**Servo motor for fast feeding machines, 3.5 kW, ultra-low inertia**

**Who and why**
- Press shops and packing plants run feeders that start and stop many times a minute. They maintain the machines themselves, so each hour of standstill and each repair is their own cost.
- They need an AC servo motor with a built-in absolute encoder. Axes are horizontal; no holding brake.

**Performance**
- 11.1 N m at 3000 rpm, continuous, at 40 °C; 27.9 N m peak; 4500 rpm at most.
- Rotor inertia at most 10 kg cm².
- Cogging at most 2% of rated torque.
- Absolute position, 18 bits a turn; turns are still counted with the power off.
- Shaft load: 980 N across the tip and 392 N along it. Bearings last 20,000 h at 3000 rpm.

**Must fit**
- Machine seat: 130 mm square, bore 124 H7, 5 deep; four M10 on a 150 circle, at 45°.
- Clamping hub: bore 30, grip 40 long; the shaft ends 58 from the seat.
- Existing amplifier: 200 V class, three-phase, 23 A rated, 58 A peak.
- Existing plugs: power, MIL-DTL-5015 shell 28; encoder, ten-way bayonet.

**Limits**
- At most 240 mm behind the seat, 135 mm above the shaft axis without plugs, and 13.5 kg.
- Oil mist and dust: IP65, except at the shaft. Insulation class F.

**Repair**
- Shaft seal changed from outside.
- Encoder changed without drawing the rotor.
- Main bearings are catalogue sizes.

**Business**
- 5,000 a year, mid-priced: cost matters, but not at the expense of repairs.
- The maker is a motor builder. Assembly is by hand at benches, and the wire guide of its winding machines is 2.2 mm across.

**Design reasoning**

## What the numbers ask for

Rated torque at 3000 rpm is 11.1 × 314 = 3.5 kW. The peak is two and a half times that, so copper and iron must stand short overloads while the rotor stays light. The worst shaft load is 980 N at the tip, 58 mm outside the seat. The seat, shaft end, plugs and amplifier are fixed.

## A thin rotor

For a given torque, a fatter rotor can be shorter, but its inertia still grows. I take magnets 56.2 mm across on a 46 mm steel hub that is one piece with the shaft. Twenty-four magnets of 17.3 g at about 25.6 mm radius give 2.7 kg cm² and the hub about 3. With the shaft ends, rings and bearings the total is about 8.7. A 66 mm rotor of equal torque would come to about 11, over the limit.

## Short coil heads

A distributed winding runs smoothly, but its heads would stand roughly 25 mm out of the core at each end. One coil on each of twelve teeth, with eight poles, needs 10.4 mm. The difference would take the motor from 215.5 to about 245 mm, past the limit.

The core is 164 laminations of 0.5 mm, 82 mm long. Each coil has 64 turns of 1.0 mm wire in five layers. They leave a straight lane of 2.7 mm down each slot and a 3 mm mouth, so the 2.2 mm wire guide passes. A T-shaped PPS separator, cut from a profile, then parts the two coils in the lane and wedges the mouth.

The four coils of a phase lie in parallel. At an estimated 20.3 A for rated torque, each wire carries 5.1 A, or 6.5 A/mm². At 58 A I estimate 29 N m. Both figures need a test.

Twelve slots and eight poles cog every 15°. The magnets therefore lie in three rows, each turned 5° on from the last, spaced by two moulded cages. I estimate that cogging falls from 3.9 to under 0.1 N m.

## Keeping the magnets on

The magnets are bonded to the hub between two brass rings, and glass banding tape is wound over them at 250 N. On a 10 × 0.3 mm tape that is 83 MPa, which presses with 83 × 0.3 / 28.1 = 0.9 MPa, or about 440 N on each magnet. At 4500 rpm a magnet pulls with about 100 N. The tape leaves an air gap of 0.6 mm. A steel sleeve would carry eddy currents; the tape does not.

## Shaft and bearings

The bearing centres are 137.5 mm apart and the tip is 72 mm ahead of the front one. The front bearing carries 980 × 209.5 / 137.5 = 1,490 N and the rear one 510 N. With the axial load and the 100 N preload, the front bearing's equivalent load is about 1,800 N. A 6208 of about 30 kN lasts (30 / 1.8)³ million turns, some 25,000 h at 3000 rpm. A 6206, which would suit a straight 30 mm shaft, stays under 10,000 h.

The front bearing is held both ways: a shoulder and a circlip on the shaft, a step and a screwed steel retainer in the bracket. The rear 6205 floats against a wave washer, and an O-ring keeps its outer ring from creeping.

The C45 shaft's nominal stress is highest at its step, 29.6 mm across: 980 N × 53 mm gives 20 MPa in bending. Even five times that for notches, 100 MPa, stays under the 200 or so that machined C45 endures in rotating bending; peak torque adds 5 MPa of shear. It is turned, hardened under the seal and ground.

## An aluminium frame that grips the core

The housing holds about 0.42 dm³ of metal: 1.14 kg in aluminium, 3.0 kg in cast iron, which would add about 2 kg to the motor. Its section is constant, with notches for the M10 heads, so it is extruded, sawn and bored. A casting would need draft: 1.5° over 128 mm is 3.4 mm a side, and the wall at the notches is only 4 mm.

The core is shrunk in with 0.16 mm. Aluminium outgrows steel, and the grip runs out after 0.16 / (118 × 11.4×10⁻⁶) = 119 K, at about 139 °C. At 110 °C it still holds some 700 N m, against a peak of 27.9. A pin in a keyway clocks the core as it drops into the hot housing.

The front bracket has a 12 mm flange, so it is gravity die-cast in A356. The thinner rear bracket, connector box, encoder frame and cover are pressure die-cast in A380. The bearing seats and the brackets' registers are machined. Four M6 screws hold each bracket.

## Getting 23 A out through the top

The power receptacle needs a 50.8 mm flange and room behind it for stiff leads. Directly on the housing it would sit over the core, with no such room. A box 26.7 mm high lets the three phase leads rise behind the core and lie with the earth lead in a loop, long enough to wire the receptacle above the box. The receptacle ends 120.6 mm above the axis.

Stamped copper rings join the coil ends: three for the phases and one for the star point. Films of polyester faced with aramid part the phase rings. An earth lead runs to the housing, and a braid from there to the box.

## An encoder that ignores the motor's heat

The optical sensor reads a glass disc across 0.6 mm. A disc on the motor shaft would stand 182 mm from the locating bearing; at 90 K of warming, the steel and aluminium part by about 0.19 mm, a third of that gap. So the encoder has its own spindle and two small bearings, driven through an Oldham slider that leaves 1 mm for this movement. A plastic base holds back the heat, and steel sleeves carry the screws' load past it. A small magnet on the spindle serves the turn counter, which a battery at the amplifier keeps alive.

## Keeping oil out

An O-ring seals each bracket. Flat fluororubber gaskets, 1.5 mm thick, are squeezed to 1.2 against metal stops, so the screws cannot crush them. Bonded seals sit under the retainer and box screws. A lip seal runs on the 40 mm track.

## Building and mending it

The stator is wound, joined, varnished and dropped into the hot housing. The rotor, with its bearings, is screwed into the front bracket and slid in from the front. The rear bracket, connector box and encoder follow.

In service, the seal comes out from the front once the motor is off the machine. Four cover screws, a plug and three frame screws free the encoder. For new bearings, the encoder comes off and the rotor leaves with the front bracket: the 52 mm rear bearing passes through the 58 mm core. After either job the encoder's zero must be stored again. The winding cannot be renewed on site.

## Check against the brief

- **Rated and peak torque, 4500 rpm on 200 V:** to be tested; the estimates are 20.3 A, 29 N m at 58 A and 170 V. Continuous duty at 40 °C needs a heat run, which must also show how hot the housing and the encoder board get.
- **Inertia:** met by calculation, 8.7 kg cm² of the 10 allowed.
- **Cogging:** to be tested; estimated under 1%.
- **Position, 18 bits and turn count:** to be tested. The sensor's layout must be checked against its data sheet, and its outputs may reach 5 V at a 3.3 V controller; if so, the board needs dividers. Its chips aren't in the model yet.
- **Shaft loads:** to be tested for the frame; met for the shaft itself, 100 MPa with notches against some 200.
- **Bearing life:** to be tested; the rated life is 25,000 h, but the grease may set a shorter one, to be worked out from the maker's data at the bearings' measured temperature.
- **Seat and hub:** met; spigot 124 h7 and 4 high in a seat 5 deep, four 12 mm holes on 150, shaft 30 h6 with 46 mm of full diameter for the 40 mm grip.
- **Plugs:** shells as asked; the power insert's contact pattern must be checked against the standard. The buyer must still confirm both plugs' pin order, and the amplifier's encoder protocol and battery.
- **Length, height, mass:** met; 215.5 mm of 240, 120.6 mm of 135, under 12 kg of 13.5.
- **IP65, class F:** to be tested. Coil copper lies only 0.3 mm from the core, with the slot liner between.
- **Repair:** met for seal, encoder and bearings.
- **Cost:** not costed; parts and tools need quotes for 5,000 a year before release.

Some weak spots stay open. The encoder frame and cover have thick places that may draw porosity and must be cored out, and the castings have sharp inside corners. So has the ring carrier. These corners need radii before the tools are cut. 
Square cut edges can cut a fitter's hands. The outer ones are therefore broken by 0.3 to 0.5 mm at both ends of the housing, on both machined faces of the front bracket and round the cover's joint face. The castings' other outer edges are brushed round after machining, which the model doesn't show. The magnet cage's ring lies only 0.2 mm under the tape, so its gate mark is trimmed flush before the cage goes on the hub.

design.py (build123d, millimetres) builds the pieces and their assembly, and ends with product, the parts list, where each made piece names the folder of its shop programs. Its other words: bodies: what moves as one, the first standing still; joins: how the copies of a body hold; joints: a tree, each at 0 in the pose drawn; cables: drawn only; order: each copy with the way it comes from, and how far; show: about six seconds of the product at work; stands: false if it is held, hung or bolted down; mounted: what a wall, door or bench holds; in_place: wound, tied or threaded where it sits; yearly: how many are made in a year; spec: the ratings, loads, sizes and flows of such a product; drives: what moves each axis; tools: tool points with their payload. Part 1 of 3:

FILE: design.py
"""AC servo motor, 3.5 kW, 11.1 N m at 3000 rpm: 12 slots, 8 poles, 18-bit absolute encoder, no brake.

The shaft points toward -y. Pieces that lie about it are drawn with z along it, y up and the mounting face at z = 0; a size
named ..._Z is such a station. Pieces on top of the housing are drawn with x along the shaft and z up.
"""

import functools
import math

from build123d import *


# Shop sizes
STOCK, POURED_STOCK = 0.5, 1  # on machined faces of pressure and gravity die castings
DRAFT, CORE_DRAFT = 1.5, 2.5  # die castings, outside and inside
MOULD_DRAFT = 1
LEAD_IN, ROOT_R = 0.5, 0.8
EDGE_BREAK = 0.3  # on outer cut edges, which would else cut a fitter's hands
GASKET_T, GASKET_GAP = 1.5, 1.2  # free, and squeezed as far as the metal stops let it
CLEAR = {3: 3.4, 4: 4.5, 6: 6.6}  # clearance holes by screw
PITCH = {3: 0.5, 4: 0.7, 6: 1}

# Front bracket
FLANGE, FLANGE_T, FLANGE_CORNERS, NECK_BLEND_R = 130, 12, 175, 2.5
AXIS_H = FLANGE / 2
MOUNT_PCD, MOUNT_D = 150, 12  # for M10 bolts
SPIGOT_D, SPIGOT_H, SPIGOT_FACE_D, SPIGOT_BEVEL = 124, 4, 115, 1.2
TIE_X, TIE_Y = 36, 58  # the four M6 screws of each bracket
TIE_SINK_D, TIE_SINK, TIE_THREAD = 11, 8, 15
RETAINER_PCD, RETAINER_SINK_D, RETAINER_SINK_Z = 92, 19, 4
FRONT_FLOOR_Z, RIB_T, RETAINER_BOSS_W = 17, 3, 16
REGISTER_L, REGISTER_BORE, REGISTER_PLAY = 6, 110, 0.08
ORING_BORE, ORING_CORD, GROOVE_D, GROOVE_W, GROOVE_AT = 115, 1.5, 115.7, 2, 1.5
SEAL_D, SEAL_OD, SEAL_W = 40, 60, 7
SEAL_STOP_D = 55
FRONT_BEARING, FRONT_BEARING_Z = (40, 80, 18), 5  # 6208
SHOULDER_Z = FRONT_BEARING_Z + FRONT_BEARING[2]
RETAINER_T, RETAINER_RECESS, RETAINER_RECESS_D = 6, 1, FRONT_BEARING[1] + 0.2  # the recess centres it on the outer ring
RETAINER_Z, RETAINER_NIP = SHOULDER_Z - RETAINER_RECESS, 0.2  # it stands this clear of the hub, so that it always bears on the ring
RETAINER_BORE, RETAINER_OD, RETAINER_LOBE_R, RETAINER_ROOM_D = 71, 90, 8, 111

# Housing
HOUSING_Z, HOUSING_END_Z, BODY = 22, 150, 129
BOW, BOW_R = 9, 160  # the sides lean in by this angle from an arc of this radius
NOTCH_WALL, NOTCH_LEDGE, NOTCH_ACROSS = 41.5, 42, 126
SIDE_GROOVES, SIDE_GROOVE_W, SIDE_GROOVE_DEEP = (27, 32.5, 38), 2.8, 2.5
TOP_GROOVES, TOP_GROOVE_W, TOP_GROOVE_DEEP = (29.5, 35), 2.4, 1.2
BORE, BORE_STOP_D, RAW_BORE = 118, 116, 114
WINDOW_Z, WINDOW_L, WINDOW_W, WINDOW_R = 135, 14, 30, 4.5  # for the power leads
EARTH_AT, EARTH_ANGLE = (121, 0), 153  # the tip of the screw stands in the keyway of the core
BRAID_AT = (108, 15)  # the screw for the braid that earths the connector box
PIN_Z, PIN_D, PIN_L = 92, 5, 8  # under the connector box; the keyway of the core slides along it into the hot housing
LABEL_Z, LABEL_Y, LABEL_SIDE, LABEL_T = 89, -6.5, 20, 0.1

# Rear bracket
REAR_EAR_Z, REAR_END_Z = 156, 165
OCTAGON, HEAD_RELIEF_R, CHEEK_END_Y = 108, 6, 33
CHEEK_CORE_AT, CHEEK_CORE_D = (53, 33.5), 5  # pockets in the joint face, outside the O-ring, core out the thick corners
REAR_BEARING, REAR_BEARING_Z = (25, 52, 15), 144  # 6205
REAR_WAVE = (43.5, 51.6, 0.6, 2.4)  # bore, outside, sheet, working height; free 4.8, 100 N
REAR_FLOOR_Z = REAR_BEARING_Z + REAR_BEARING[2] + REAR_WAVE[3]
CREEP_RING, CREEP_GROOVE_D, CREEP_GROOVE_W, CREEP_GROOVE_Z = (52, 2), 55.4, 2.65, 148  # an O-ring in the seat keeps the floating ring from turning
REAR_ROOM, REAR_WALL, HUB_WALL, BASE_PILOT_D = 101, 6, 4, 33

# Stator
SLOTS, LAMINATIONS, LAMINATION_T, CORE_Z = 12, 164, 0.5, 43
CORE_L = LAMINATIONS * LAMINATION_T
CORE_END_Z = CORE_Z + CORE_L
CORE_SHRINK, CORE_BORE = 0.16, 58  # the housing keeps its grip up to 139 C, and holds 700 N m at 110 C
CORE_OD = BORE + CORE_SHRINK
TOOTH_W, TIP_R, NECK_U, SLOT_U, SLOT_MOUTH = 9, 30, 31.2, 51.6, 3  # U: along a tooth, from the axis
PEG_PCD, PEG_HOLE, PEGS, PEG_ANGLE = 109, 3, 4, 30
PEG_HOLE_L = 3.5  # radial slots: their flanks centre and clock each end insulator, and their length takes up its shrinkage
LINER_PLAY = 0.15  # a side, between each liner and its window in the end insulator
KEYWAY_W, KEYWAY_R = PIN_D + 0.2, BODY / 2 - PIN_L - 0.2
LINER_T, LINER_R, CAP_H, CAP_WALL, CAP_WALL_R, CAP_OD = 0.25, 0.5, 10.5, 1.6, 52.5, 112.6
CAP_T, SADDLE_EDGE_R = 2.5, 2.4  # the liners stand as far out of the core as the insulators' plates are thick: 2.75 of creepage
WIRE, ENAMEL, WIRE_PITCH, FIRST_ROW_U = 1, 0.04, 1.1, 32.05  # IEC 60317-13, grade 2
LAYERS = ((0, 17), (17, 0), (3, 17), (17, 7), (11, 17))  # first and last row of each: 64 turns, which leave a lane of 2.7 for a needle of 2.2
SEPARATOR_T, SEPARATOR_L, WEDGE_W, WEDGE_R = 1, CORE_L + 15, 5, 31.7
CARRIER_Z, CARRIER_T, CARRIER_RIB_R = CORE_END_Z + CAP_H, 1.5, 38.7
RING_Z, RING_T, RING_FILM_T, RING_HOLE = CARRIER_Z + CARRIER_T, 1, 0.5, 1.1
CARRIER_BORE = 60.4
STAR_RADII, PHASE_RADII, FILM_LAP = (35, 37.3), (41.4, 46), 2.5
FILM_RADII = (PHASE_RADII[0] - FILM_LAP, PHASE_RADII[1] + FILM_LAP)  # 5.5 of creepage from ring to ring, 3 from a ring to the next one's eyes
LUG_W, TAB_W, TAB_R, TAB_HOLE = 4.4, 6, 50, 2.5
PHASE_ANGLES = (60, 90, 120)
PHASE_Z = [RING_Z + k * (RING_T + RING_FILM_T) for k in range(3)]

# Rotor
SHAFT_D, SHAFT_L, SHAFT_STEP_Z, CENTRE_D = 30, 58, -5, 5.5  # a plain end, 30 h6, for a clamping hub
RUN_OUT_L, RUN_OUT_DEEP, STEP_R = 6, 0.2, 2  # the grinding relief in front of the step
CLIP_T, CLIP_GROOVE_D, CLIP_GROOVE_W = 1.75, 37.5, 1.85  # DIN 471
JOURNAL_GRIP, RELIEF_L, RELIEF_DEEP = 0.01, 2.5, 0.3  # k5 under each bearing
SHOULDER_D, HUB_D, COLLAR_D, COLLAR_L, WAIST_D = 47, 46, 49, 3, 32
POLES, POLE_ARC, MAGNET_T, MAGNET_L, MAGNET_BOND = 8, 0.85, 5, 27, 0.1  # the bond line is a side's
MAGNET_ROWS, CAGE_T, FINGER_L, FINGER_H, FINGER_PLAY = 3, 1, 8, 2.5, 0.1
SKEW = 360 / math.lcm(SLOTS, POLES) / MAGNET_ROWS  # from row to row: the rows' cogging cancels, from 3.9 to under 0.1 N m peak to peak
MAGNETS_L = MAGNET_ROWS * (MAGNET_L + CAGE_T) - CAGE_T
MAGNET_Z, MAGNET_BORE = CORE_Z + (CORE_L - MAGNETS_L) / 2, HUB_D + 2 * MAGNET_BOND
MAGNET_OD = MAGNET_BORE + 2 * MAGNET_T
END_RING_L, END_RING_GRIP, RING_SEAT_D, RING_GAP, SLEEVE_T = 4, 0.08, 42, 0.2, 0.3  # the rear ring stops on the hub, this clear of the magnets
STUB_D, TONGUE_W, TONGUE_L, TONGUE_Z = 12, 4, 4.5, 162
SLIDER_D, SLIDER_BORE, SLIDER_L, SLIDER_FLOAT = 14, 6, 12, 0.5

# Encoder
BASE_Z, COVER_Z, COVER_EAR_T, COVER_BAR_Z, LENGTH = REAR_END_Z + GASKET_GAP, 175, 4, 183.5, 215.5
COVER_X, COVER_Y, COVER_BAR_X, COVER_BAR_Y, CUP_D, CUP_EDGE_R = 38.5, 43, 33, 35, 99, 10
CUP_WALL, BASE_WALL, COVER_BOSS_D, FRAME_BOSS_D, GASKET_BORE = 3, 2.5, 10, 9, 96
LIMITER = (4.3, 6, COVER_Z - REAR_END_Z)  # steel sleeves that carry the screws' load past the plastic base
PAD_W, PAD_END_Z, SIGNAL_Z, SIGNAL_PITCH = 28, 206.5, 192.5, 21
SIGNAL_FLANGE, SIGNAL_FLANGE_T, SIGNAL_D, SIGNAL_H = 27, 2, 17, 11
SIGNAL_HOLE, SIGNAL_SEAL, SIGNAL_SEAL_D, SIGNAL_SEAL_DEEP, SIGNAL_THREAD = 14, (16, 1.5), 19.5, 1.15, 6
FRAME_Z, FRAME_T, FRAME_D, FRAME_PILOT_D, FRAME_PILOT_L = COVER_Z, 3, 68, 28, 3
FRAME_GATE_FLAT = 0.3
FRAME_PCD, FRAME_ANGLES, FRAME_THREAD = 76, (60, 180, 290), 8.5  # three M4 into the rear bracket, uneven so that the encoder goes on one way only
SPINDLE_BEARING, SPINDLE_BEARING_Z, SPINDLE_STOP_D = (10, 19, 5), (178, 187), 16  # 6800
SPINDLE_WAVE = (15.3, 18.6, 0.25, 1)  # free 1.9, 25 N
SPINDLE_Z = TONGUE_Z + 2 * SLIDER_FLOAT + SLIDER_L - TONGUE_L
SPINDLE_SHOULDER_Z = SPINDLE_BEARING_Z[1] + SPINDLE_BEARING[2]
SPINDLE_SHOULDER_D, SPINDLE_FLANGE_D, SPINDLE_FLANGE_T = 12.5, 22, 2
JOURNAL_PLAY = 0.02  # the thin inner rings are slid on and bonded, and so keep their own play
DISC_Z, DISC_D, DISC_BORE, DISC_T, TRACK_R = 196, 33, 18, 1, 14.5  # the disc 33-256N, for which the diodes of the iC-PN3356 are laid out
DISC_PLAY = 0.2  # room to centre the tracks on the running spindle before the glue is cured
SENSOR_H, SENSOR_GAP = 0.9, 0.6
COUNTER_MAGNET = (4, 2)
LAMP_Z, LAMP_ANGLE, LAMP_SEAT_D, TOWER_W, TOWER_SLOT = 187, 270, 5.4, 9, 3.4
BOARD_Z = DISC_Z + DISC_T + SENSOR_GAP + SENSOR_H
BOARD_T, BOARD_D, POST_PCD, POST_D, POST_ANGLE, POST_THREAD = 1.6, 68, 59, 7, 0, 7.5
DOWEL_D, DOWEL_L, DOWEL_DEEP, DOWEL_GRIP, DOWEL_ANGLE, DOWEL_POST_D = 2.5, 8, 5, 0.02, 150, 6.5  # two dowels place the sensor over the tracks
PLUG_PITCH, HARNESS_AT, HARNESS_WAYS, LAMP_PLUG_AT, LAMP_WAYS = 1.5, (0, 27), 6, (0, -29), 2  # JST ZH
HEADER_W, HEADER_H, PLUG_H, THIN_WIRE = 3.5, 4.5, 5.6, 0.9

# Connector box and power receptacle; the receptacle has the sizes of MIL-DTL-5015, shell 28, thread 1 3/4-18, with insert 28-84
POWER_Z, POWER_FLANGE, POWER_FLANGE_T, POWER_PITCH = 116.5, 50.8, 4, 39.7
POWER_D, POWER_THREAD_PITCH, POWER_H, POWER_PIN_D, POWER_PIN_R = 44.45, 1.41, 27, 3.6, 12
POWER_HOLE, POWER_STOP_D, LEAD_D, BRAID_D = 40, 43.6, 3.2, 2.4
BOX_H, BOX_BOW = 26.7, 3
BOX_ROWS = ((0, 80.5, 145, 26.3), (14, 82, 144.6, 25.9), (BOX_H, 85, 144.2, 25.5))  # height, front corners, back, half width
BOX_WALL, BOX_BOSS_R, BOX_RIB_Y, BOX_FOOT_Y, BOX_FOOT_L, BOX_FOOT_W = 3, 4.5, 20.4, 22.2, 14, 2
BOX_EARTH_AT, BOX_EARTH_H, BOX_EARTH_BOSS, BOX_EARTH_THREAD, BOX_EARTH_ANGLE = (91, 0), 14.5, 8.4, 7.2, 35  # the box's own earth screw
GROMMET_WALL = 1.2
BOX_AT = BODY / 2 + GASKET_GAP
POWER_AT = BOX_AT + BOX_H + GASKET_GAP


def tan(degrees):
    return math.tan(math.radians(degrees))


def turn(point, degrees):
    """A point (x, y), or a corner (x, y, radius), turned about the origin."""
    c, s = math.cos(math.radians(degrees)), math.sin(math.radians(degrees))
    return (point[0] * c - point[1] * s, point[0] * s + point[1] * c, *point[2:])


def circle_of(d, count, first=0):
    return [turn((d / 2, 0), first + 360 * k / count) for k in range(count)]


def square_of(x, y, centre=0):
    return [(centre + x, y), (centre - x, y), (centre - x, -y), (centre + x, -y)]


def mirrored(corners, sx, sy):
    return [(sx * x, sy * y, *r) for x, y, *r in corners[::-1]]


def all_round(quarter):
    """The corners of an outline that is symmetric about both axes, from those of its first quarter."""
    half = quarter + mirrored([c for c in quarter if c[0]], -1, 1)
    return half + mirrored([c for c in half if c[1]], 1, -1)


def outline(corners, plane=Plane.XY):
    """A sketch through corners (x, y) or (x, y, radius)."""
    points, bends = [Vector(c[0], c[1]) for c in corners], []
    for k, (p, c) in enumerate(zip(points, corners)):
        if len(c) < 3:
            bends.append((p, None, p))
            continue
        a, b = (points[k - 1] - p).normalized(), (points[(k + 1) % len(points)] - p).normalized()
        half = math.acos(a.dot(b)) / 2
        leg = c[2] / math.tan(half)
        bends.append((p + a * leg, p + (a + b).normalized() * (c[2] / math.sin(half) - c[2]), p + b * leg))
    with BuildSketch(plane) as sketch:
        with BuildLine():
            for (start, middle, end), following in zip(bends, bends[1:] + bends[:1]):
                if middle is not None:
                    ThreePointArc(start, middle, end)
                if (following[0] - end).length > 1e-6:
                    Line(end, following[0])
        make_face()
        if sketch.sketch_local.face().normal_at().Z < 0:
            add(-sketch.sketch_local.face(), mode=Mode.REPLACE)
    return sketch.sketch


def profile(corners):
    """A half section (r, z), to be revolved about z."""
    return outline(corners, Plane.XZ)


def level(z):
    return Plane.XY.offset(z)


def bar(corners, start, end, edge=EDGE_BREAK):
    """A straight bar between two stations, with the outer edges of both ends broken."""
    with BuildPart() as part:
        extrude(outline(corners, level(start)), end - start)
        for z in (start, end):
            chamfer(part.edges().filter_by_position(Axis.Z, z - 0.01, z + 0.01), edge)
    return part.part


def cones(places, d, z, height, draft):
    """Drafted bosses or core pins, d across at z and narrowing over the height (negative: toward -z)."""
    with BuildPart() as part:
        with BuildSketch(level(z)):
            with Locations(*places):
                Circle(d / 2)
        extrude(amount=height, taper=draft)
    return part.part


def roots(part, z):
    """The inside corners in which walls, ribs and bosses meet the face at z."""
    return part.edges().filter_by_position(Axis.Z, z - 0.01, z + 0.01).filter_by(Plane.XY).filter_by(lambda edge: edge.is_interior)


def drillings(places, d, z, depth, thread=0, plane=Plane.XY):
    """Holes from z, depth deep (negative: toward -z); with a thread, its tap drill runs on for three pitches and a point."""
    way, deep = math.copysign(1, depth), abs(depth)
    corners = [(0, 0), (d / 2, 0), (d / 2, deep), (0, deep)]
    if thread:
        core, bottom = (d - PITCH[d]) / 2, deep + 3 * PITCH[d]
        corners[3:] = [(core, deep), (core, bottom), (0, bottom + core * tan(20))]
    with BuildPart() as one:
        revolve(profile([(r, z + way * h) for r, h in corners]), Axis.Z)
    return [plane.location * Pos(*p) * one.part for p in places]


TIES = square_of(TIE_X, TIE_Y)
MOUNTS = circle_of(MOUNT_PCD, 4, 45)
RETAINER_SCREWS = circle_of(RETAINER_PCD, 3, 90)
COVER_SCREWS = square_of(COVER_X, COVER_Y)
FRAME_SCREWS = [turn((FRAME_PCD / 2, 0), angle) for angle in FRAME_ANGLES]
POSTS = circle_of(POST_PCD, 3, POST_ANGLE)
DOWELS = circle_of(POST_PCD, 2, DOWEL_ANGLE)
LAMP = turn((TRACK_R, 0), LAMP_ANGLE)
POWER_SCREWS = square_of(POWER_PITCH / 2, POWER_PITCH / 2, POWER_Z)
SIGNAL_SCREWS = square_of(SIGNAL_PITCH / 2, SIGNAL_PITCH / 2, SIGNAL_Z)
TOP = Plane((0, 0, 0), x_dir=(0, 0, 1), z_dir=(0, 1, 0))  # x along the shaft, z up, in the frame of the round pieces
SIDE_APEX = BODY / 2 + BOW_R * (math.hypot(1, tan(BOW)) - 1)


def side_at(y):
    return SIDE_APEX - y * tan(BOW)


def body_corners(grooved=False, grow=0):
    """The section of the housing: bowed sides, flat top, and a notch for each mounting bolt."""
    across, top = NOTCH_ACROSS / math.sqrt(2), BODY / 2 + grow
    side, lid = [], []
    for y in SIDE_GROOVES * grooved:
        a, b, floor = y - SIDE_GROOVE_W / 2, y + SIDE_GROOVE_W / 2, side_at(y) - SIDE_GROOVE_DEEP
        side += [(side_at(a), a, 0.5), (floor, a, 1), (floor, b, 1), (side_at(b), b, 0.5)]
    for x in TOP_GROOVES[::-1] * grooved:
        a, b, floor = x + TOP_GROOVE_W / 2, x - TOP_GROOVE_W / 2, top - TOP_GROOVE_DEEP
        lid += [(a, top, 0.4), (a, floor, 0.6), (b, floor, 0.6), (b, top, 0.4)]
    notch = [(side_at(NOTCH_LEDGE), NOTCH_LEDGE, 1.5), (across - NOTCH_LEDGE, NOTCH_LEDGE, 6), (NOTCH_WALL, across - NOTCH_WALL, 6), (NOTCH_WALL, top, 3)]
    return all_round([(SIDE_APEX, 0, BOW_R), *side, *notch, *lid])


def octagon_corners(flats, diagonal, r):
    cut = diagonal / math.sqrt(2) - flats / 2
    return all_round([(flats / 2, cut, r), (cut, flats / 2, r)])


def register_corners(face_z, way):
    """The register that centres a bracket in the housing, with its O-ring groove, from the joint face to its tip."""
    r, groove = (BORE - REGISTER_PLAY) / 2, GROOVE_D / 2
    steps = [(r, 0), (r, GROOVE_AT), (groove, GROOVE_AT), (groove, GROOVE_AT + GROOVE_W), (r, GROOVE_AT + GROOVE_W), (r, REGISTER_L - LEAD_IN), (r - LEAD_IN, REGISTER_L)]
    return [(x, face_z + way * h) for x, h in steps]


def ribs(angles, inner, outer, z, height, width=RIB_T):
    with BuildPart() as part:
        with BuildSketch(level(z)):
            for angle in angles:
                with Locations(turn(((inner + outer) / 2, 0), angle)):
                    Rectangle(outer - inner, width + 2 * abs(height) * tan(DRAFT), rotation=angle)
        extrude(amount=height, taper=DRAFT)
    return part.part


# ---------------------------------------------------------------- Frame

FRONT_HUB_Z = RETAINER_Z - RETAINER_NIP
FRONT_SEAT = [(FRONT_BEARING[1] / 2 + LEAD_IN, FRONT_HUB_Z), (FRONT_BEARING[1] / 2, FRONT_HUB_Z - LEAD_IN), (FRONT_BEARING[1] / 2, FRONT_BEARING_Z), (SEAL_STOP_D / 2, FRONT_BEARING_Z)]
SEAL_SEAT = [(SEAL_OD / 2 + LEAD_IN, -SPIGOT_H), (SEAL_OD / 2, LEAD_IN - SPIGOT_H), (SEAL_OD / 2, SEAL_W - SPIGOT_H), (SEAL_STOP_D / 2, SEAL_W - SPIGOT_H)]
SPIGOT = [(SPIGOT_FACE_D / 2, -SPIGOT_H), (SPIGOT_D / 2, SPIGOT_BEVEL - SPIGOT_H), (SPIGOT_D / 2, 0)]


@functools.cache
def front_casting():
    stock = POURED_STOCK
    hub_top, rim_top, face, seal_floor = FRONT_HUB_Z + stock, HOUSING_Z + REGISTER_L + stock, -SPIGOT_H - stock, SEAL_W - SPIGOT_H - stock
    hub, seat, rim, stop = FRONT_BEARING[1] / 2 + HUB_WALL, FRONT_BEARING[1] / 2 - stock, RETAINER_ROOM_D / 2 - stock, SEAL_STOP_D / 2 - stock
    lean = (rim_top - FRONT_FLOOR_Z) * tan(CORE_DRAFT)
    flange = outline(octagon_corners(FLANGE, FLANGE_CORNERS, 5), level(-stock))
    with BuildPart() as part:
        with Locations((0, 0, -stock)):
            Cylinder(FLANGE_CORNERS, FLANGE_T + stock, align=(Align.CENTER, Align.CENTER, Align.MIN))
        neck = body_corners(grow=(FLANGE - BODY) / 2 - (FLANGE_T + stock) * tan(DRAFT))
        extrude(outline(neck, level(FLANGE_T)), HOUSING_Z + stock - FLANGE_T, taper=DRAFT)
        fillet(roots(part, FLANGE_T), NECK_BLEND_R)
        extrude(flange, HOUSING_Z + 3 * stock, taper=DRAFT, mode=Mode.INTERSECT)
        add(cones([(0, 0)], BORE + 3 * stock, HOUSING_Z, rim_top - HOUSING_Z, CORE_DRAFT))
        add(cones([(0, 0)], SPIGOT_D + 2.5 * stock, -stock, -SPIGOT_H, CORE_DRAFT))
        revolve(profile([(rim, rim_top), (rim - lean, FRONT_FLOOR_Z), (hub + lean, FRONT_FLOOR_Z), (hub, hub_top), (seat, hub_top), (seat - 0.8, FRONT_BEARING_Z + stock, 1.5),
                         (stop, FRONT_BEARING_Z + stock), (stop - 0.3, seal_floor), (SEAL_OD / 2 - stock - 0.4, seal_floor, 1.5), (SEAL_OD / 2 - stock, face), (0, face), (0, rim_top)]), Axis.Z, mode=Mode.SUBTRACT)
        with BuildPart():  # bosses for the retainer screws, and ribs between hub and rim
            add(ribs((90, 210, 330), hub - 1, rim + 2, FRONT_FLOOR_Z, hub_top - FRONT_FLOOR_Z, RETAINER_BOSS_W))
            add(ribs([a + b for a in (90, 210, 330) for b in (40, 80)], hub - 1, rim + 2, FRONT_FLOOR_Z, FRONT_HUB_Z - 1 - FRONT_FLOOR_Z))
            Cylinder(hub - 2, 2 * rim_top, mode=Mode.SUBTRACT)
        fillet(roots(part, FRONT_FLOOR_Z), 2 * ROOT_R)
        add(cones(MOUNTS, MOUNT_D - 2 * stock, FLANGE_T, -FLANGE_T - stock, CORE_DRAFT + 0.5), mode=Mode.SUBTRACT)
    return part.part


def make_front_bracket():
    far, rim_z = FLANGE, HOUSING_Z + REGISTER_L
    with BuildPart() as rims:  # what is cut off round the mounting face and the joint face, to break their outer edges
        with Locations((0, 0, 0), (0, 0, HOUSING_Z - 1)):
            Cylinder(FLANGE, 1, align=(Align.CENTER, Align.CENTER, Align.MIN))
        add(bar(octagon_corners(FLANGE, FLANGE_CORNERS, 5), 0, FLANGE_T), mode=Mode.SUBTRACT)
        add(bar(body_corners(), FLANGE_T, HOUSING_Z, EDGE_BREAK + (HOUSING_Z - FLANGE_T) * tan(DRAFT)), mode=Mode.SUBTRACT)
    with BuildPart() as part:
        add(front_casting())
        revolve(profile([(0, -far), (0, SEAL_SEAT[-1][1]), *SEAL_SEAT[::-1], *SPIGOT, (far, 0), (far, -far)]), Axis.Z, mode=Mode.SUBTRACT)
        revolve(profile([(0, 0), (SEAL_STOP_D / 2, 0), *FRONT_SEAT[::-1], (RETAINER_ROOM_D / 2, FRONT_HUB_Z), (RETAINER_ROOM_D / 2, rim_z),
                         *register_corners(HOUSING_Z, 1)[::-1], (far, HOUSING_Z), (far, far), (0, far)]), Axis.Z, mode=Mode.SUBTRACT)
        add(drillings(MOUNTS, MOUNT_D, 0, FLANGE_T), mode=Mode.SUBTRACT)
        add(drillings(TIES, CLEAR[6], 0, HOUSING_Z), mode=Mode.SUBTRACT)
        add(drillings(TIES, TIE_SINK_D, 0, TIE_SINK), mode=Mode.SUBTRACT)
        add(drillings(RETAINER_SCREWS, CLEAR[6], 0, RETAINER_Z), mode=Mode.SUBTRACT)
        add(drillings(RETAINER_SCREWS, RETAINER_SINK_D, -SPIGOT_H, SPIGOT_H + RETAINER_SINK_Z), mode=Mode.SUBTRACT)
        add(rims.part, mode=Mode.SUBTRACT)
    return part.part


def retainer_shape():
    with BuildSketch() as sketch:
        Circle(RETAINER_OD / 2)
        with Locations(*RETAINER_SCREWS):
            Circle(RETAINER_LOBE_R)
        fillet(sketch.vertices().filter_by(lambda v: abs(math.hypot(v.X, v.Y) - RETAINER_OD / 2) < 0.01 and abs(v.Y) > 0.01), 6)
        Circle(RETAINER_BORE / 2, mode=Mode.SUBTRACT)
    return sketch.sketch


RETAINER_SEAT = [(RETAINER_RECESS_D / 2 + 0.3, 0), (RETAINER_RECESS_D / 2, 0.3), (RETAINER_RECESS_D / 2, RETAINER_RECESS)]


def make_bearing_retainer():
    with BuildPart() as part:
        extrude(retainer_shape(), RETAINER_T)
        revolve(profile([(0, 0), *RETAINER_SEAT, (0, RETAINER_RECESS)]), Axis.Z, mode=Mode.SUBTRACT)
        add(drillings(RETAINER_SCREWS, 6, 0, RETAINER_T), mode=Mode.SUBTRACT)
    return part.part


STATOR_SEAT = [(BORE / 2 + 0.6, HOUSING_Z), (BORE / 2, HOUSING_Z + 1), (BORE / 2, CORE_END_Z), (BORE_STOP_D / 2, CORE_END_Z)]
REAR_SEAT = [(BORE / 2 + 0.6, HOUSING_END_Z), (BORE / 2, HOUSING_END_Z - 1), (BORE / 2, HOUSING_END_Z - REGISTER_L - 1), (BORE_STOP_D / 2, HOUSING_END_Z - REGISTER_L - 1)]


def make_housing():
    with BuildPart() as part:
        add(bar(body_corners(grooved=True), HOUSING_Z, HOUSING_END_Z))
        revolve(profile([(0, HOUSING_Z), *STATOR_SEAT, *REAR_SEAT[::-1], (0, HOUSING_END_Z)]), Axis.Z, mode=Mode.SUBTRACT)
        add(drillings(TIES, 6, HOUSING_Z, TIE_THREAD, True), mode=Mode.SUBTRACT)
        add(drillings(TIES, 6, HOUSING_END_Z, -TIE_THREAD, True), mode=Mode.SUBTRACT)
        with BuildSketch(TOP.offset(BODY / 2)):
            with Locations((WINDOW_Z, 0)):
                RectangleRounded(WINDOW_L, WINDOW_W, WINDOW_R)
            with Locations(*POWER_SCREWS, EARTH_AT, BRAID_AT):
                Circle(4 / 2)
            with Locations((PIN_Z, 0)):
                Circle(PIN_D / 2)
        extrude(amount=-BODY / 4, mode=Mode.SUBTRACT)
    return part.part


REAR_HUB_SEAT = [(REAR_BEARING[1] / 2 + LEAD_IN, REAR_BEARING_Z), (REAR_BEARING[1] / 2 + 0.01, REAR_BEARING_Z + LEAD_IN), (REAR_BEARING[1] / 2 + 0.01, REAR_FLOOR_Z), (BASE_PILOT_D / 2, REAR_FLOOR_Z)]


@functools.cache
def rear_casting():
    face, front, back = HOUSING_END_Z - STOCK, HOUSING_END_Z - REGISTER_L - STOCK, REAR_END_Z + STOCK
    hub, seat, rim, room, floor = REAR_BEARING[1] / 2 + HUB_WALL, REAR_BEARING[1] / 2 - STOCK, REGISTER_BORE / 2, REAR_ROOM / 2, REAR_FLOOR_Z - STOCK
    ledge = REAR_EAR_Z - HUB_WALL
    with BuildPart() as shelf:
        extrude(profile([(room, ledge, 1.5), (room - 0.6, back), (BORE, back), (BORE, ledge)]), BORE, both=True)
    _, side, _, *lid = body_corners()[:5]
    ears = all_round([(OCTAGON / 2 - 1, NOTCH_ACROSS / math.sqrt(2) - OCTAGON / 2 + 1), *lid])
    cheeks = all_round([(SIDE_APEX, 0, BOW_R), side]), all_round([(OCTAGON / 2 - 0.5, 0, 6 * BOW_R), (OCTAGON / 2 - 1.2, CHEEK_END_Y, side[2])])
    with BuildPart() as part:
        extrude(outline(octagon_corners(OCTAGON, NOTCH_ACROSS - 0.6, 2), level(REAR_EAR_Z)), back - REAR_EAR_Z, taper=DRAFT)
        add(cones(TIES, 2 * HEAD_RELIEF_R + 1, back, REAR_EAR_Z - back, CORE_DRAFT + 0.5), mode=Mode.SUBTRACT)
        extrude(outline(ears, level(face)), REAR_EAR_Z - face, taper=DRAFT + 0.5)
        loft([outline(corners, level(z)).face() for corners, z in zip(cheeks, (face, REAR_END_Z))], ruled=True)  # the sides slope from the housing to the octagon
        add(cones([(0, 0)], BORE + 3 * STOCK, face, front - face, CORE_DRAFT))
        add(cones(square_of(*CHEEK_CORE_AT), CHEEK_CORE_D, face, REAR_EAR_Z - face, 2 * CORE_DRAFT), mode=Mode.SUBTRACT)
        with BuildPart(mode=Mode.SUBTRACT):  # the room is round under the register, and flat behind it at top and bottom
            revolve(profile([(rim + 0.2, front), (rim - 0.6, REAR_END_Z - REAR_WALL), (hub + 0.8, REAR_END_Z - REAR_WALL), (hub, front), (seat, front), (seat - 0.7, floor, 1),
                             (BASE_PILOT_D / 2 - STOCK, floor), (BASE_PILOT_D / 2 - 2 * STOCK, back), (0, back), (0, front - 1), (rim + 0.2, front - 1)]), Axis.Z)
            with PolarLocations(0, 2, 90):
                add(shelf.part, mode=Mode.SUBTRACT)
        add(cones(FRAME_SCREWS, 9, REAR_END_Z - 1, ledge - REAR_END_Z, CORE_DRAFT))
        add(cones(COVER_SCREWS, 9, REAR_END_Z - 1, ledge + 1.5 - REAR_END_Z, CORE_DRAFT))
        add(ribs((0, 120, 240, *FRAME_ANGLES), hub - 1, rim + 0.5, REAR_END_Z - REAR_WALL + 1, ledge + 2 + REAR_WALL - REAR_END_Z))
        for z in (REAR_END_Z - REAR_WALL, ledge):
            fillet(roots(part, z), ROOT_R)
        fillet(roots(part, REAR_EAR_Z).filter_by(lambda edge: abs(edge.center().Y) > OCTAGON / 2 - HEAD_RELIEF_R), ROOT_R)
    return part.part


def make_rear_bracket():
    far = FLANGE
    with BuildPart() as part:
        add(rear_casting())
        revolve(profile([(0, 0), (0, far + LENGTH), (far, far + LENGTH), (far, REAR_END_Z), (BASE_PILOT_D / 2 + LEAD_IN, REAR_END_Z), (BASE_PILOT_D / 2, REAR_END_Z - LEAD_IN),
                         *REAR_HUB_SEAT[::-1], *register_corners(HOUSING_END_Z, -1)[::-1], (far, HOUSING_END_Z), (far, 0)]), Axis.Z, mode=Mode.SUBTRACT)
        add(drillings([(0, 0)], CREEP_GROOVE_D, CREEP_GROOVE_Z, CREEP_GROOVE_W), mode=Mode.SUBTRACT)
        add(drillings(TIES, CLEAR[6], HOUSING_END_Z, REAR_EAR_Z - HOUSING_END_Z), mode=Mode.SUBTRACT)
        add(drillings(COVER_SCREWS + FRAME_SCREWS, 4, REAR_END_Z, -FRAME_THREAD, True), mode=Mode.SUBTRACT)
    return part.part


def box_corners(front, back, half, r):
    """The plan of the connector box, whose front is bowed."""
    lean = 2 * BOX_BOW / half
    return [(back, half, r), (front, half, r), (front - 2 * BOX_BOW, 0, 0.85 * half * math.hypot(1, lean) / lean), (front, -half, r), (back, -half, r)]


@functools.cache
def box_casting():
    (_, front, back, half), (_, top_front, _, _) = BOX_ROWS[0], BOX_ROWS[-1]
    room, lean = BOX_H - BOX_WALL, (BOX_H - BOX_WALL) * tan(CORE_DRAFT)
    with BuildPart() as skin:
        loft([outline(box_corners(*row, 2), level(h)).face() for h, *row in BOX_ROWS])
        fillet(skin.faces().sort_by(Axis.Z)[-1].edges(), 1)
    with BuildPart() as boss:  # for the earth screw; it runs into the front wall
        with BuildSketch(level(room)):
            with Locations(BOX_EARTH_AT):
                Circle(BOX_EARTH_BOSS / 2)
                Rectangle(2 * BOX_EARTH_BOSS, BOX_EARTH_BOSS, align=(Align.MAX, Align.CENTER))
        extrude(amount=BOX_EARTH_H - room, taper=DRAFT)
        add(skin.part.moved(Pos(BOX_WALL / 2, 0, 0)), mode=Mode.INTERSECT)
    with BuildPart() as part:
        add(skin.part)
        loft([outline(box_corners(front + BOX_WALL, back - BOX_WALL, half - BOX_WALL, 2)).face(),
              outline(box_corners(top_front + BOX_WALL - 1, back - BOX_WALL - lean, half - BOX_WALL - lean, 2), level(room)).face()], ruled=True, mode=Mode.SUBTRACT)
        add(cones(POWER_SCREWS, 2 * BOX_BOSS_R + 2 * room * tan(DRAFT), room, -room, DRAFT))
        with BuildSketch(level(room)):  # the rear bosses run into the corners
            with GridLocations(0, POWER_PITCH, 1, 2), Locations((POWER_Z + POWER_PITCH / 2, 0)):
                Rectangle(back - BOX_WALL / 2 - POWER_Z - POWER_PITCH / 2, 2 * BOX_BOSS_R + 0.4, align=(Align.MIN, Align.CENTER))
        extrude(amount=-room, taper=DRAFT)
        fillet(roots(part, room), ROOT_R)
        add(boss.part)
        with BuildSketch(level(room)):  # two ribs, whose feet stop the gasket's squeeze
            with Locations((POWER_Z, 0)), PolarLocations(BOX_RIB_Y, 2, 90):
                Rectangle(half - BOX_WALL / 2 - BOX_RIB_Y, BOX_FOOT_L + 2, align=(Align.MIN, Align.CENTER))
        extrude(amount=-room, taper=DRAFT)
        with BuildSketch():
            with Locations((POWER_Z, 0)), GridLocations(0, 2 * BOX_FOOT_Y, 1, 2):
                SlotOverall(BOX_FOOT_L, BOX_FOOT_W)
        extrude(amount=-GASKET_GAP, taper=3 * DRAFT)
        add(cones([(POWER_Z, 0)], POWER_STOP_D, BOX_H, GASKET_GAP, 3 * DRAFT))  # the receptacle's flange stops on this bare ring, which earths it
        add(cones(POWER_SCREWS, CLEAR[4] + 2 * BOX_H * tan(DRAFT), 0, BOX_H, DRAFT), mode=Mode.SUBTRACT)
        add(cones([(POWER_Z, 0)], POWER_HOLE + 0.6, room, BOX_WALL + GASKET_GAP, 2 * CORE_DRAFT), mode=Mode.SUBTRACT)
    return part.part


def make_connector_box():
    with BuildPart() as part:
        add(box_casting())
        add(drillings([BOX_EARTH_AT], 4, BOX_EARTH_H, BOX_EARTH_THREAD, True), mode=Mode.SUBTRACT)
    return part.part


def make_box_gasket():
    """Seals the box, and lines the housing's window as a grommet for the power leads."""
    _, front, back, half = BOX_ROWS[0]
    web, near, rear = 3, POWER_Z - POWER_PITCH / 2 + 6, WINDOW_Z - WINDOW_L / 2 - 2.5
    neck = POWER_PITCH / 2 - CLEAR[4] / 2 - web
    upper = [(rear, half - BOX_WALL, 1), (near, half - BOX_WALL, 1), (near, neck, 3), (front + 1.5, neck, 2)]
    window = lambda inset: outline([(*p, WINDOW_R - inset) for p in square_of(WINDOW_L / 2 - inset, WINDOW_W / 2 - inset, WINDOW_Z)])
    with BuildPart() as part:
        extrude(outline(box_corners(front, back, half, 2.5)), GASKET_T)
        extrude(outline(upper + mirrored(upper, 1, -1)), GASKET_T, mode=Mode.SUBTRACT)
        extrude(window(0), -BODY / 8)
        extrude(window(GROMMET_WALL), BODY / 8, both=True, mode=Mode.SUBTRACT)
        with Locations((WINDOW_Z, 0, -BODY / 2)):
            Cylinder(BORE_STOP_D / 2, 2 * WINDOW_L, rotation=(0, 90, 0), mode=Mode.SUBTRACT)
        add(drillings(POWER_SCREWS, CLEAR[4], 0, GASKET_T), mode=Mode.SUBTRACT)
    return part.part


POWER_FLANGE_CORNERS = [(*p, 4) for p in square_of(POWER_FLANGE / 2, POWER_FLANGE / 2)]
POWER_HOLES, POWER_GASKET_BORE = square_of(POWER_PITCH / 2, POWER_PITCH / 2), POWER_STOP_D + 0.4


def make_receptacle_gasket():
    with BuildPart() as part:
        extrude(outline(POWER_FLANGE_CORNERS), GASKET_T)
        Hole(POWER_GASKET_BORE / 2)
        add(drillings(POWER_HOLES, CLEAR[4], 0, GASKET_T), mode=Mode.SUBTRACT)
    return part.part


LABEL_CORNERS = [(*p, 0.6) for p in circle_of(2 * LABEL_SIDE / math.sqrt(3), 3, 90)]


def make_warning_label():
    """A plain triangle of film, curved to the side of the housing."""
    with BuildPart() as part:
        extrude(outline(LABEL_CORNERS), 1, both=True)
        with BuildSketch(Plane.YZ):
            with Locations((0, -BOW_R)):
                Circle(BOW_R + LABEL_T)
                Circle(BOW_R, mode=Mode.SUBTRACT)
        extrude(amount=LABEL_SIDE, both=True, mode=Mode.INTERSECT)
    return part.part


# ---------------------------------------------------------------- Stator

SLOT_ANGLE = 360 / SLOTS


def slot_side(inset, r):
    """One side of the slot on +x, from its mouth to its bottom; inset moves it into the slot."""
    along = lambda u, v: turn((u, v, r), -SLOT_ANGLE / 2)
    tip = (TIP_R + inset, -SLOT_MOUTH / 2)
    bottom = (SLOT_U - inset) / math.cos(math.radians(SLOT_ANGLE / 2))
    return [tip, along(NECK_U + inset, TOOTH_W / 2 + inset), along(SLOT_U - inset, TOOTH_W / 2 + inset), (bottom, 0, r)]


def slot_corners(inset=0):
    side = [(CORE_BORE / 2 - 2, -SLOT_MOUTH / 2), *slot_side(inset, LINER_R - inset)]
    return side + mirrored(side[:-1], 1, -1)


KEYWAY = [(KEYWAY_W / 2, CORE_OD / 2 + 1), (-KEYWAY_W / 2, CORE_OD / 2 + 1), (-KEYWAY_W / 2, KEYWAY_R, 0.3), (KEYWAY_W / 2, KEYWAY_R, 0.3)]


def make_lamination():
    with BuildPart() as part:
        with BuildSketch():
            Circle(CORE_OD / 2)
            Circle(CORE_BORE / 2, mode=Mode.SUBTRACT)
            with PolarLocations(0, SLOTS, SLOT_ANGLE / 2):
                add(outline(slot_corners()), mode=Mode.SUBTRACT)
            with PolarLocations(PEG_PCD / 2, PEGS, PEG_ANGLE):
                SlotOverall(PEG_HOLE_L, PEG_HOLE, mode=Mode.SUBTRACT)
            add(outline(KEYWAY), mode=Mode.SUBTRACT)
        extrude(amount=LAMINATION_T)
    return part.part


def liner_corners():
    """The outside of a slot liner, from one tooth tip round to the next."""
    side = slot_side(0, LINER_R)
    side[0] = tuple(a + (b - a) * 0.1 for a, b in zip(side[0], side[1]))
    return side + mirrored(side[:-1], 1, -1)


LINER_L = CORE_L + 2 * CAP_T  # it laps through both end insulators


def make_slot_liner():
    corners = liner_corners()
    with BuildPart() as part:
        with BuildSketch():
            with BuildLine():
                FilletPolyline(*[c[:2] for c in corners], radius=LINER_R)
                offset(amount=LINER_T, side=Side.LEFT)
            make_face()
        extrude(amount=LINER_L)
    return part.part


def separator_corners():
    """A T: its head lies on the liner behind the tooth tips, and its blade stands between the two coils of the slot."""
    (x0, y0), (x1, y1, _) = slot_side(0, 0)[:2]
    on_liner = lambda half: (x0 + ((y0 + half) * (x1 - x0) + LINER_T * math.hypot(x1 - x0, y1 - y0)) / (y0 - y1), -half)
    side = [on_liner(SLOT_MOUTH / 2 + 0.2), on_liner(WEDGE_W / 2), (WEDGE_R, -WEDGE_W / 2), (WEDGE_R, -SEPARATOR_T / 2), (CAP_WALL_R - 0.3, -SEPARATOR_T / 2)]
    return side + mirrored(side, 1, -1)


def make_phase_separator():
    """Pushed into the needle's lane after winding; it parts the two phases, and wedges the mouth of the slot."""
    with BuildPart() as part:
        extrude(outline(separator_corners()), SEPARATOR_L)
    return part.part


SADDLE_W = TOOTH_W + 2 * LINER_T


def make_end_insulator():
    """Covers one end of the core; each coil turns over a saddle between two flanges."""
    inner, neck, top = CORE_BORE / 2 + 0.5, NECK_U + LINER_T, CAP_T + SADDLE_EDGE_R
    lean = CAP_H * tan(MOULD_DRAFT) / 2
    with BuildPart() as tooth:
        saddle = [(SADDLE_W / 2, CAP_T), (SADDLE_W / 2, top, SADDLE_EDGE_R)]
        extrude(outline(saddle + mirrored(saddle, -1, 1), Plane.YZ.offset(neck - 0.5)), CAP_WALL_R + 1 - neck)
        extrude(outline(square_of(CAP_WALL / 2, SADDLE_W / 2 + 0.2, neck - 0.1 - CAP_WALL / 2), level(CAP_T)), CAP_H - CAP_T - 2, taper=MOULD_DRAFT / 1.5)
    with BuildPart() as pocket:
        extrude(outline([(*p, 0.8) for p in square_of((SLOT_U - neck) / 2 - 0.4, TOOTH_W / 2 - CAP_WALL, (SLOT_U + neck) / 2 - 0.2)]), top - CAP_WALL, taper=MOULD_DRAFT)
    with BuildPart() as part:
        with BuildSketch():
            Circle(CAP_OD / 2)
            Circle(inner, mode=Mode.SUBTRACT)
            with PolarLocations(0, SLOTS, SLOT_ANGLE / 2):
                add(outline(slot_corners(-LINER_PLAY)), mode=Mode.SUBTRACT)
        extrude(amount=CAP_T)
        revolve(profile([(CAP_WALL_R, CAP_T), (CAP_WALL_R + CAP_WALL + 2 * lean, CAP_T), (CAP_WALL_R + CAP_WALL, CAP_H), (CAP_WALL_R + 2 * lean, CAP_H)]), Axis.Z)
        with PolarLocations(0, SLOTS):
            add(tooth.part)
            add(pocket.part, mode=Mode.SUBTRACT)
        add(cones(circle_of(PEG_PCD, PEGS), PEG_HOLE - 0.1, 0, -2.5, 2 * MOULD_DRAFT))
    return part.part


def coil_legs():
    """Where the wire runs along its tooth, (u, v), leg after leg. It steps on a row at the front end, and up a layer at the rear."""
    legs = []
    for layer, (first, last) in enumerate(LAYERS):
        v, step = SADDLE_W / 2 + WIRE_PITCH * (layer + 0.5), 1 if last > first else -1
        for row in range(first, last, step):
            legs += [(FIRST_ROW_U + WIRE_PITCH * row, -v), (FIRST_ROW_U + WIRE_PITCH * (row + step), v)]
    return legs


COIL_START, COIL_END = coil_legs()[0], coil_legs()[-1]
COIL_TAILS_Z = (RING_Z + RING_T + 1, PHASE_Z[-1] + RING_T + 1)


def coil_bends():
    """The wire's right-angled bends from tail to tail: the corner it heads for, the one it leaves from, and the radius.
    Each at the front end carries it on by half a row. Where it climbs a layer it bends tighter, to clear the last one."""
    legs, bends = coil_legs(), []
    for k, ((u0, v0), (u1, v1)) in enumerate(zip(legs, legs[1:])):
        r, climb = abs(v1) - SADDLE_W / 2 + SADDLE_EDGE_R, abs(v1) - abs(v0)
        z, step = (CORE_END_Z + CAP_T + r, 0) if k % 2 else (CORE_Z - CAP_T - r, (u1 - u0) / 2)
        bends += [(Vector(u0, v0, z), Vector(u0 + step, v0, z), r - 1.5 * climb), (Vector(u1 - step, v1, z), Vector(u1, v1, z), r)]
    start, end = Vector(*COIL_START, COIL_TAILS_Z[0]), Vector(*COIL_END, COIL_TAILS_Z[1])
    return [(start, start, 0), *bends, (end, end, 0)]


def make_coil():
    bends, handle = coil_bends(), 1 - 4 / 3 * tan(22.5)
    with BuildPart() as part:
        with BuildLine() as wire:
            end = bends[0][0]
            for (_, before, _), (into, out, r), (after, _, _) in zip(bends, bends[1:], bends[2:]):
                back, on = (before - into).normalized() * r, (after - out).normalized() * r
                Line(end, into + back)
                end = out + on
                if into == out:
                    TangentArc(into + back, end, tangent=-back)
                else:
                    Bezier(into + back, into + back * handle, out + on * handle, end)
            Line(end, bends[-1][0])
        with BuildSketch(level(COIL_TAILS_Z[0])):
            with Locations(COIL_START):
                Circle(WIRE / 2 + ENAMEL)
        sweep(path=wire.wire())
    return part.part


STAR_HOLES = [turn(COIL_START, SLOT_ANGLE * k) for k in range(SLOTS)]
END_HOLES = [turn(COIL_END, SLOT_ANGLE * k) for k in range(SLOTS)]


def make_ring_carrier():
    seat, rib = CAP_WALL_R + CAP_WALL + 0.15, PHASE_Z[-1] + RING_T - CARRIER_Z
    with BuildPart() as part:
        revolve(profile([(CARRIER_BORE / 2, 0), (seat, 0), (seat + 0.2, -2), (seat + 1.3, -2), (seat + 1.4, 0), (seat + 1.3, CARRIER_T), (CARRIER_RIB_R + 0.1, CARRIER_T),
                         (CARRIER_RIB_R, rib), (CARRIER_RIB_R - 1.2, rib), (CARRIER_RIB_R - 1.3, CARRIER_T), (CARRIER_BORE / 2 + 0.1, CARRIER_T)]), Axis.Z)
        add(drillings(STAR_HOLES + END_HOLES, WIRE + 0.5, 0, CARRIER_T), mode=Mode.SUBTRACT)
    return part.part

def phase_ring_shape():
    """A ring with an eye for each of the four coils of a phase, and a tab for its lead."""
    reach, angle = math.hypot(*COIL_END), math.degrees(math.atan2(COIL_END[1], COIL_END[0]))
    with BuildSketch() as sketch:
        Circle(PHASE_RADII[1])
        with PolarLocations(0, 2, angle, 180):
            SlotCenterToCenter(2 * reach, LUG_W)
        with Locations((TAB_R / 2, 0)):
            SlotCenterToCenter(TAB_R, TAB_W)
        fillet(sketch.vertices().filter_by(lambda v: abs(math.hypot(v.X, v.Y) - PHASE_RADII[1]) < 0.01), 1)
        Circle(PHASE_RADII[0], mode=Mode.SUBTRACT)
    return sketch.sketch


def make_phase_ring():
    with BuildPart() as part:
        extrude(phase_ring_shape(), RING_T)
        add(drillings(END_HOLES[::3], RING_HOLE, 0, RING_T), mode=Mode.SUBTRACT)
        add(drillings([(TAB_R, 0)], TAB_HOLE, 0, RING_T), mode=Mode.SUBTRACT)
    return part.part


def star_ring_shape():
    """A ring with an eye for each coil, which stands free for the crimping tongs."""
    reach, angle = math.hypot(*COIL_START), math.degrees(math.atan2(COIL_START[1], COIL_START[0]))
    with BuildSketch() as sketch:
        Circle(STAR_RADII[1])
        Circle(STAR_RADII[0], mode=Mode.SUBTRACT)
        with PolarLocations(reach, SLOTS, angle):
            Circle(LUG_W / 2)
            Rectangle(sum(STAR_RADII) / 2 - reach, LUG_W, align=(Align.MIN, Align.CENTER))
        fillet(sketch.vertices().filter_by(lambda v: abs(math.hypot(v.X, v.Y) - STAR_RADII[0]) < 0.01), 1)
    return sketch.sketch


def make_star_ring():
    with BuildPart() as part:
        extrude(star_ring_shape(), RING_T)
        add(drillings(STAR_HOLES, RING_HOLE, 0, RING_T), mode=Mode.SUBTRACT)
    return part.part


def make_ring_insulator():
    return tube(2 * FILM_RADII[0], 2 * FILM_RADII[1], RING_FILM_T)


def tube(bore, outside, length, edge=0):
    with BuildPart() as part:
        with BuildSketch():
            Circle(outside / 2)
            Circle(bore / 2, mode=Mode.SUBTRACT)
        extrude(amount=length)
        if edge:
            chamfer(part.edges().filter_by(GeomType.CIRCLE), edge)
    return part.part


# ---------------------------------------------------------------- Rotor

CLIP_Z = FRONT_BEARING_Z - CLIP_GROOVE_W
COLLAR_Z, HUB_END_Z, JOURNAL_END_Z = MAGNET_Z - END_RING_L, MAGNET_Z + MAGNETS_L + RING_GAP, REAR_BEARING_Z + REAR_BEARING[2] + 1
RING_SEAT_END_Z = HUB_END_Z + END_RING_L + 1
SHAFT_END_Z = TONGUE_Z + TONGUE_L


def shaft_corners(stock=0):
    """The shaft's outline (r, z) in two halves, each from its end to the collar; stock stands on the faces that are ground."""
    end, track, journal = SHAFT_D / 2, (SEAL_D + JOURNAL_GRIP) / 2, (REAR_BEARING[0] + JOURNAL_GRIP) / 2

    def relief(r, z, way):  # the wheel's run-out at a shoulder
        floor = RELIEF_L - RELIEF_DEEP / tan(15)
        return [(r + stock, z - way * (RELIEF_L + stock / tan(15))), (r - RELIEF_DEEP, z - way * floor), (r - RELIEF_DEEP, z, 0.6)]

    run_out = [(end + stock, SHAFT_STEP_Z - RUN_OUT_L - stock / tan(15)), (end - RUN_OUT_DEEP, SHAFT_STEP_Z - RUN_OUT_L + RUN_OUT_DEEP / tan(15)), (end - RUN_OUT_DEEP, SHAFT_STEP_Z, STEP_R)]
    front = [(end - 1, -SHAFT_L), (end + stock, 1 + stock - SHAFT_L), *run_out, (track - 0.6, SHAFT_STEP_Z), (track + stock, SHAFT_STEP_Z + 1 + stock / 0.6),
             *relief(track, SHOULDER_Z, 1), (SHOULDER_D / 2, SHOULDER_Z), (SHOULDER_D / 2, COLLAR_Z - COLLAR_L - 1), (COLLAR_D / 2, COLLAR_Z - COLLAR_L)]
    rear = [(STUB_D / 2 - LEAD_IN, SHAFT_END_Z), (STUB_D / 2, SHAFT_END_Z - LEAD_IN), (STUB_D / 2, JOURNAL_END_Z, 0.8), (journal - LEAD_IN, JOURNAL_END_Z),
            (journal + stock, JOURNAL_END_Z - 1 - 2 * stock), *relief(journal, REAR_BEARING_Z, -1), (WAIST_D / 2, REAR_BEARING_Z), (WAIST_D / 2, RING_SEAT_END_Z, 1),
            (RING_SEAT_D / 2 - LEAD_IN, RING_SEAT_END_Z), (RING_SEAT_D / 2, RING_SEAT_END_Z - 1), (RING_SEAT_D / 2, HUB_END_Z),
            (HUB_D / 2 - LEAD_IN, HUB_END_Z), (HUB_D / 2, HUB_END_Z - 1), (HUB_D / 2, COLLAR_Z), (COLLAR_D / 2, COLLAR_Z)]
    return front, rear


CENTRES = ((-SHAFT_L, 1, CENTRE_D), (SHAFT_END_Z, -1, 3))  # end, way in, diameter of the 60 degree centre hole


def flats(z, turned):
    """What is milled away beside a coupling tongue."""
    with BuildPart() as part:
        with BuildSketch(level(z)):
            with PolarLocations((TONGUE_W + STUB_D) / 2, 2, turned):
                Rectangle(STUB_D, 2 * STUB_D)
        extrude(amount=TONGUE_L)
    return part.part


def make_shaft():
    front, rear = shaft_corners()
    with BuildPart() as part:
        revolve(profile([(0, -SHAFT_L), *front, *rear[::-1], (0, SHAFT_END_Z)]), Axis.Z)
        with Locations((0, 0, CLIP_Z)):
            add(tube(CLIP_GROOVE_D, HUB_D, CLIP_GROOVE_W), mode=Mode.SUBTRACT)
        for z, way, d in CENTRES:
            revolve(profile([(0, z), (d / 2, z), (0, z + way * d / 2 / tan(30))]), Axis.Z, mode=Mode.SUBTRACT)
        add(flats(TONGUE_Z, 0), mode=Mode.SUBTRACT)
    return part.part


POLE_ANGLE = 360 / POLES


def make_magnet():
    with BuildPart() as part:
        revolve(profile([(MAGNET_BORE / 2, 0), (MAGNET_OD / 2, 0), (MAGNET_OD / 2, MAGNET_L), (MAGNET_BORE / 2, MAGNET_L)]), Axis.Z, POLE_ARC * POLE_ANGLE)
    return part.part


def make_magnet_cage():
    """Lies between two rows of magnets: its fingers space the poles of each, and set the second row on by the skew."""
    gap, inner = (1 - POLE_ARC) * POLE_ANGLE, MAGNET_BORE / 2 + 0.2
    side = [(r, FINGER_PLAY / 2 - r * tan(gap / 2)) for r in (inner, inner + FINGER_H)]
    with BuildPart() as part:
        add(tube(MAGNET_BORE, MAGNET_OD - 0.4, CAGE_T))
        for z, way, first in ((0, -1, -gap / 2), (CAGE_T, 1, SKEW - gap / 2)):
            with BuildSketch(level(z)):
                with PolarLocations(0, POLES, first):
                    add(outline(side + mirrored(side, 1, -1)))
            extrude(amount=way * FINGER_L, taper=MOULD_DRAFT)
            chamfer(part.edges().filter_by_position(Axis.Z, z + way * FINGER_L - 0.01, z + way * FINGER_L + 0.01), LEAD_IN)
    return part.part


def make_end_ring():
    return tube(HUB_D - END_RING_GRIP, MAGNET_OD, END_RING_L, LEAD_IN)


def make_rear_end_ring():
    return tube(RING_SEAT_D - END_RING_GRIP, MAGNET_OD, END_RING_L, LEAD_IN)


SLEEVE_L = MAGNETS_L + 2 * END_RING_L - 2


def make_rotor_sleeve():
    """Banding tape, wound on taut and cured: it follows the magnets as they lie, and presses them on the hub with 0.9 MPa."""
    return tube(MAGNET_OD, MAGNET_OD + 2 * SLEEVE_T, SLEEVE_L)


SLIDER_SLOTS = (Plane.XY, Plane((0, 0, SLIDER_L), x_dir=(0, 1, 0), z_dir=(0, 0, -1)))


@functools.cache
def slider_moulding():
    flare = STOCK + LEAD_IN
    slot = [(TONGUE_W / 2 + LEAD_IN, 0), (TONGUE_W / 2 - STOCK, flare), (TONGUE_W / 2 - STOCK - 0.1, TONGUE_L - STOCK)]
    with BuildPart() as part:
        lean = SLIDER_L / 2 * tan(MOULD_DRAFT)
        revolve(profile([(SLIDER_BORE / 2 + lean, 0), (SLIDER_D / 2 - lean, 0), (SLIDER_D / 2, SLIDER_L / 2), (SLIDER_D / 2 - lean, SLIDER_L), (SLIDER_BORE / 2 + lean, SLIDER_L), (SLIDER_BORE / 2, SLIDER_L / 2)]), Axis.Z)
        for end in SLIDER_SLOTS:
            extrude(outline(slot + mirrored(slot, -1, 1), Plane(end.location * Plane.XZ.location)), SLIDER_D, both=True, mode=Mode.SUBTRACT)
    return part.part


def make_coupling_slider():
    """The middle of an Oldham coupling: a slot in each end, at right angles, milled to a push fit on its tongue so that the encoder has no backlash."""
    with BuildPart() as part:
        add(slider_moulding())
        with Locations(*SLIDER_SLOTS):
            Box(TONGUE_W, 2 * SLIDER_D, TONGUE_L, align=(Align.CENTER, Align.CENTER, Align.MIN), mode=Mode.SUBTRACT)
    return part.part


# ---------------------------------------------------------------- Encoder

SPINDLE_END_Z, SPINDLE_D, DISC_SEAT_D = DISC_Z + DISC_T + 0.5, SPINDLE_BEARING[0] - JOURNAL_PLAY, DISC_BORE - DISC_PLAY
SPINDLE = [(SPINDLE_D / 2 - LEAD_IN, SPINDLE_Z), (SPINDLE_D / 2, SPINDLE_Z + LEAD_IN), (SPINDLE_D / 2, SPINDLE_SHOULDER_Z),
           (SPINDLE_SHOULDER_D / 2, SPINDLE_SHOULDER_Z), (SPINDLE_SHOULDER_D / 2, DISC_Z - SPINDLE_FLANGE_T), (SPINDLE_FLANGE_D / 2, DISC_Z - SPINDLE_FLANGE_T), (SPINDLE_FLANGE_D / 2, DISC_Z),
           (DISC_SEAT_D / 2, DISC_Z), (DISC_SEAT_D / 2, SPINDLE_END_Z - 0.3), (DISC_SEAT_D / 2 - 0.3, SPINDLE_END_Z)]
MAGNET_POCKET_D = COUNTER_MAGNET[0] + 0.05


def make_encoder_spindle():
    with BuildPart() as part:
        revolve(profile([(0, SPINDLE_Z), *SPINDLE, (0, SPINDLE_END_Z)]), Axis.Z)
        add(flats(SPINDLE_Z, 90), mode=Mode.SUBTRACT)
        add(drillings([(0, 0)], MAGNET_POCKET_D, SPINDLE_END_Z, -COUNTER_MAGNET[1]), mode=Mode.SUBTRACT)
    return part.part


INNER_SPACER = (SPINDLE_BEARING[0] + 0.1, 12.7, SPINDLE_BEARING_Z[1] - SPINDLE_BEARING_Z[0] - SPINDLE_BEARING[2])
SPACER = (15, SPINDLE_BEARING[1] - 0.2, INNER_SPACER[2] - SPINDLE_WAVE[3])
SPACER_EDGE = 0.2


def make_bearing_spacer():
    return tube(*SPACER, SPACER_EDGE)
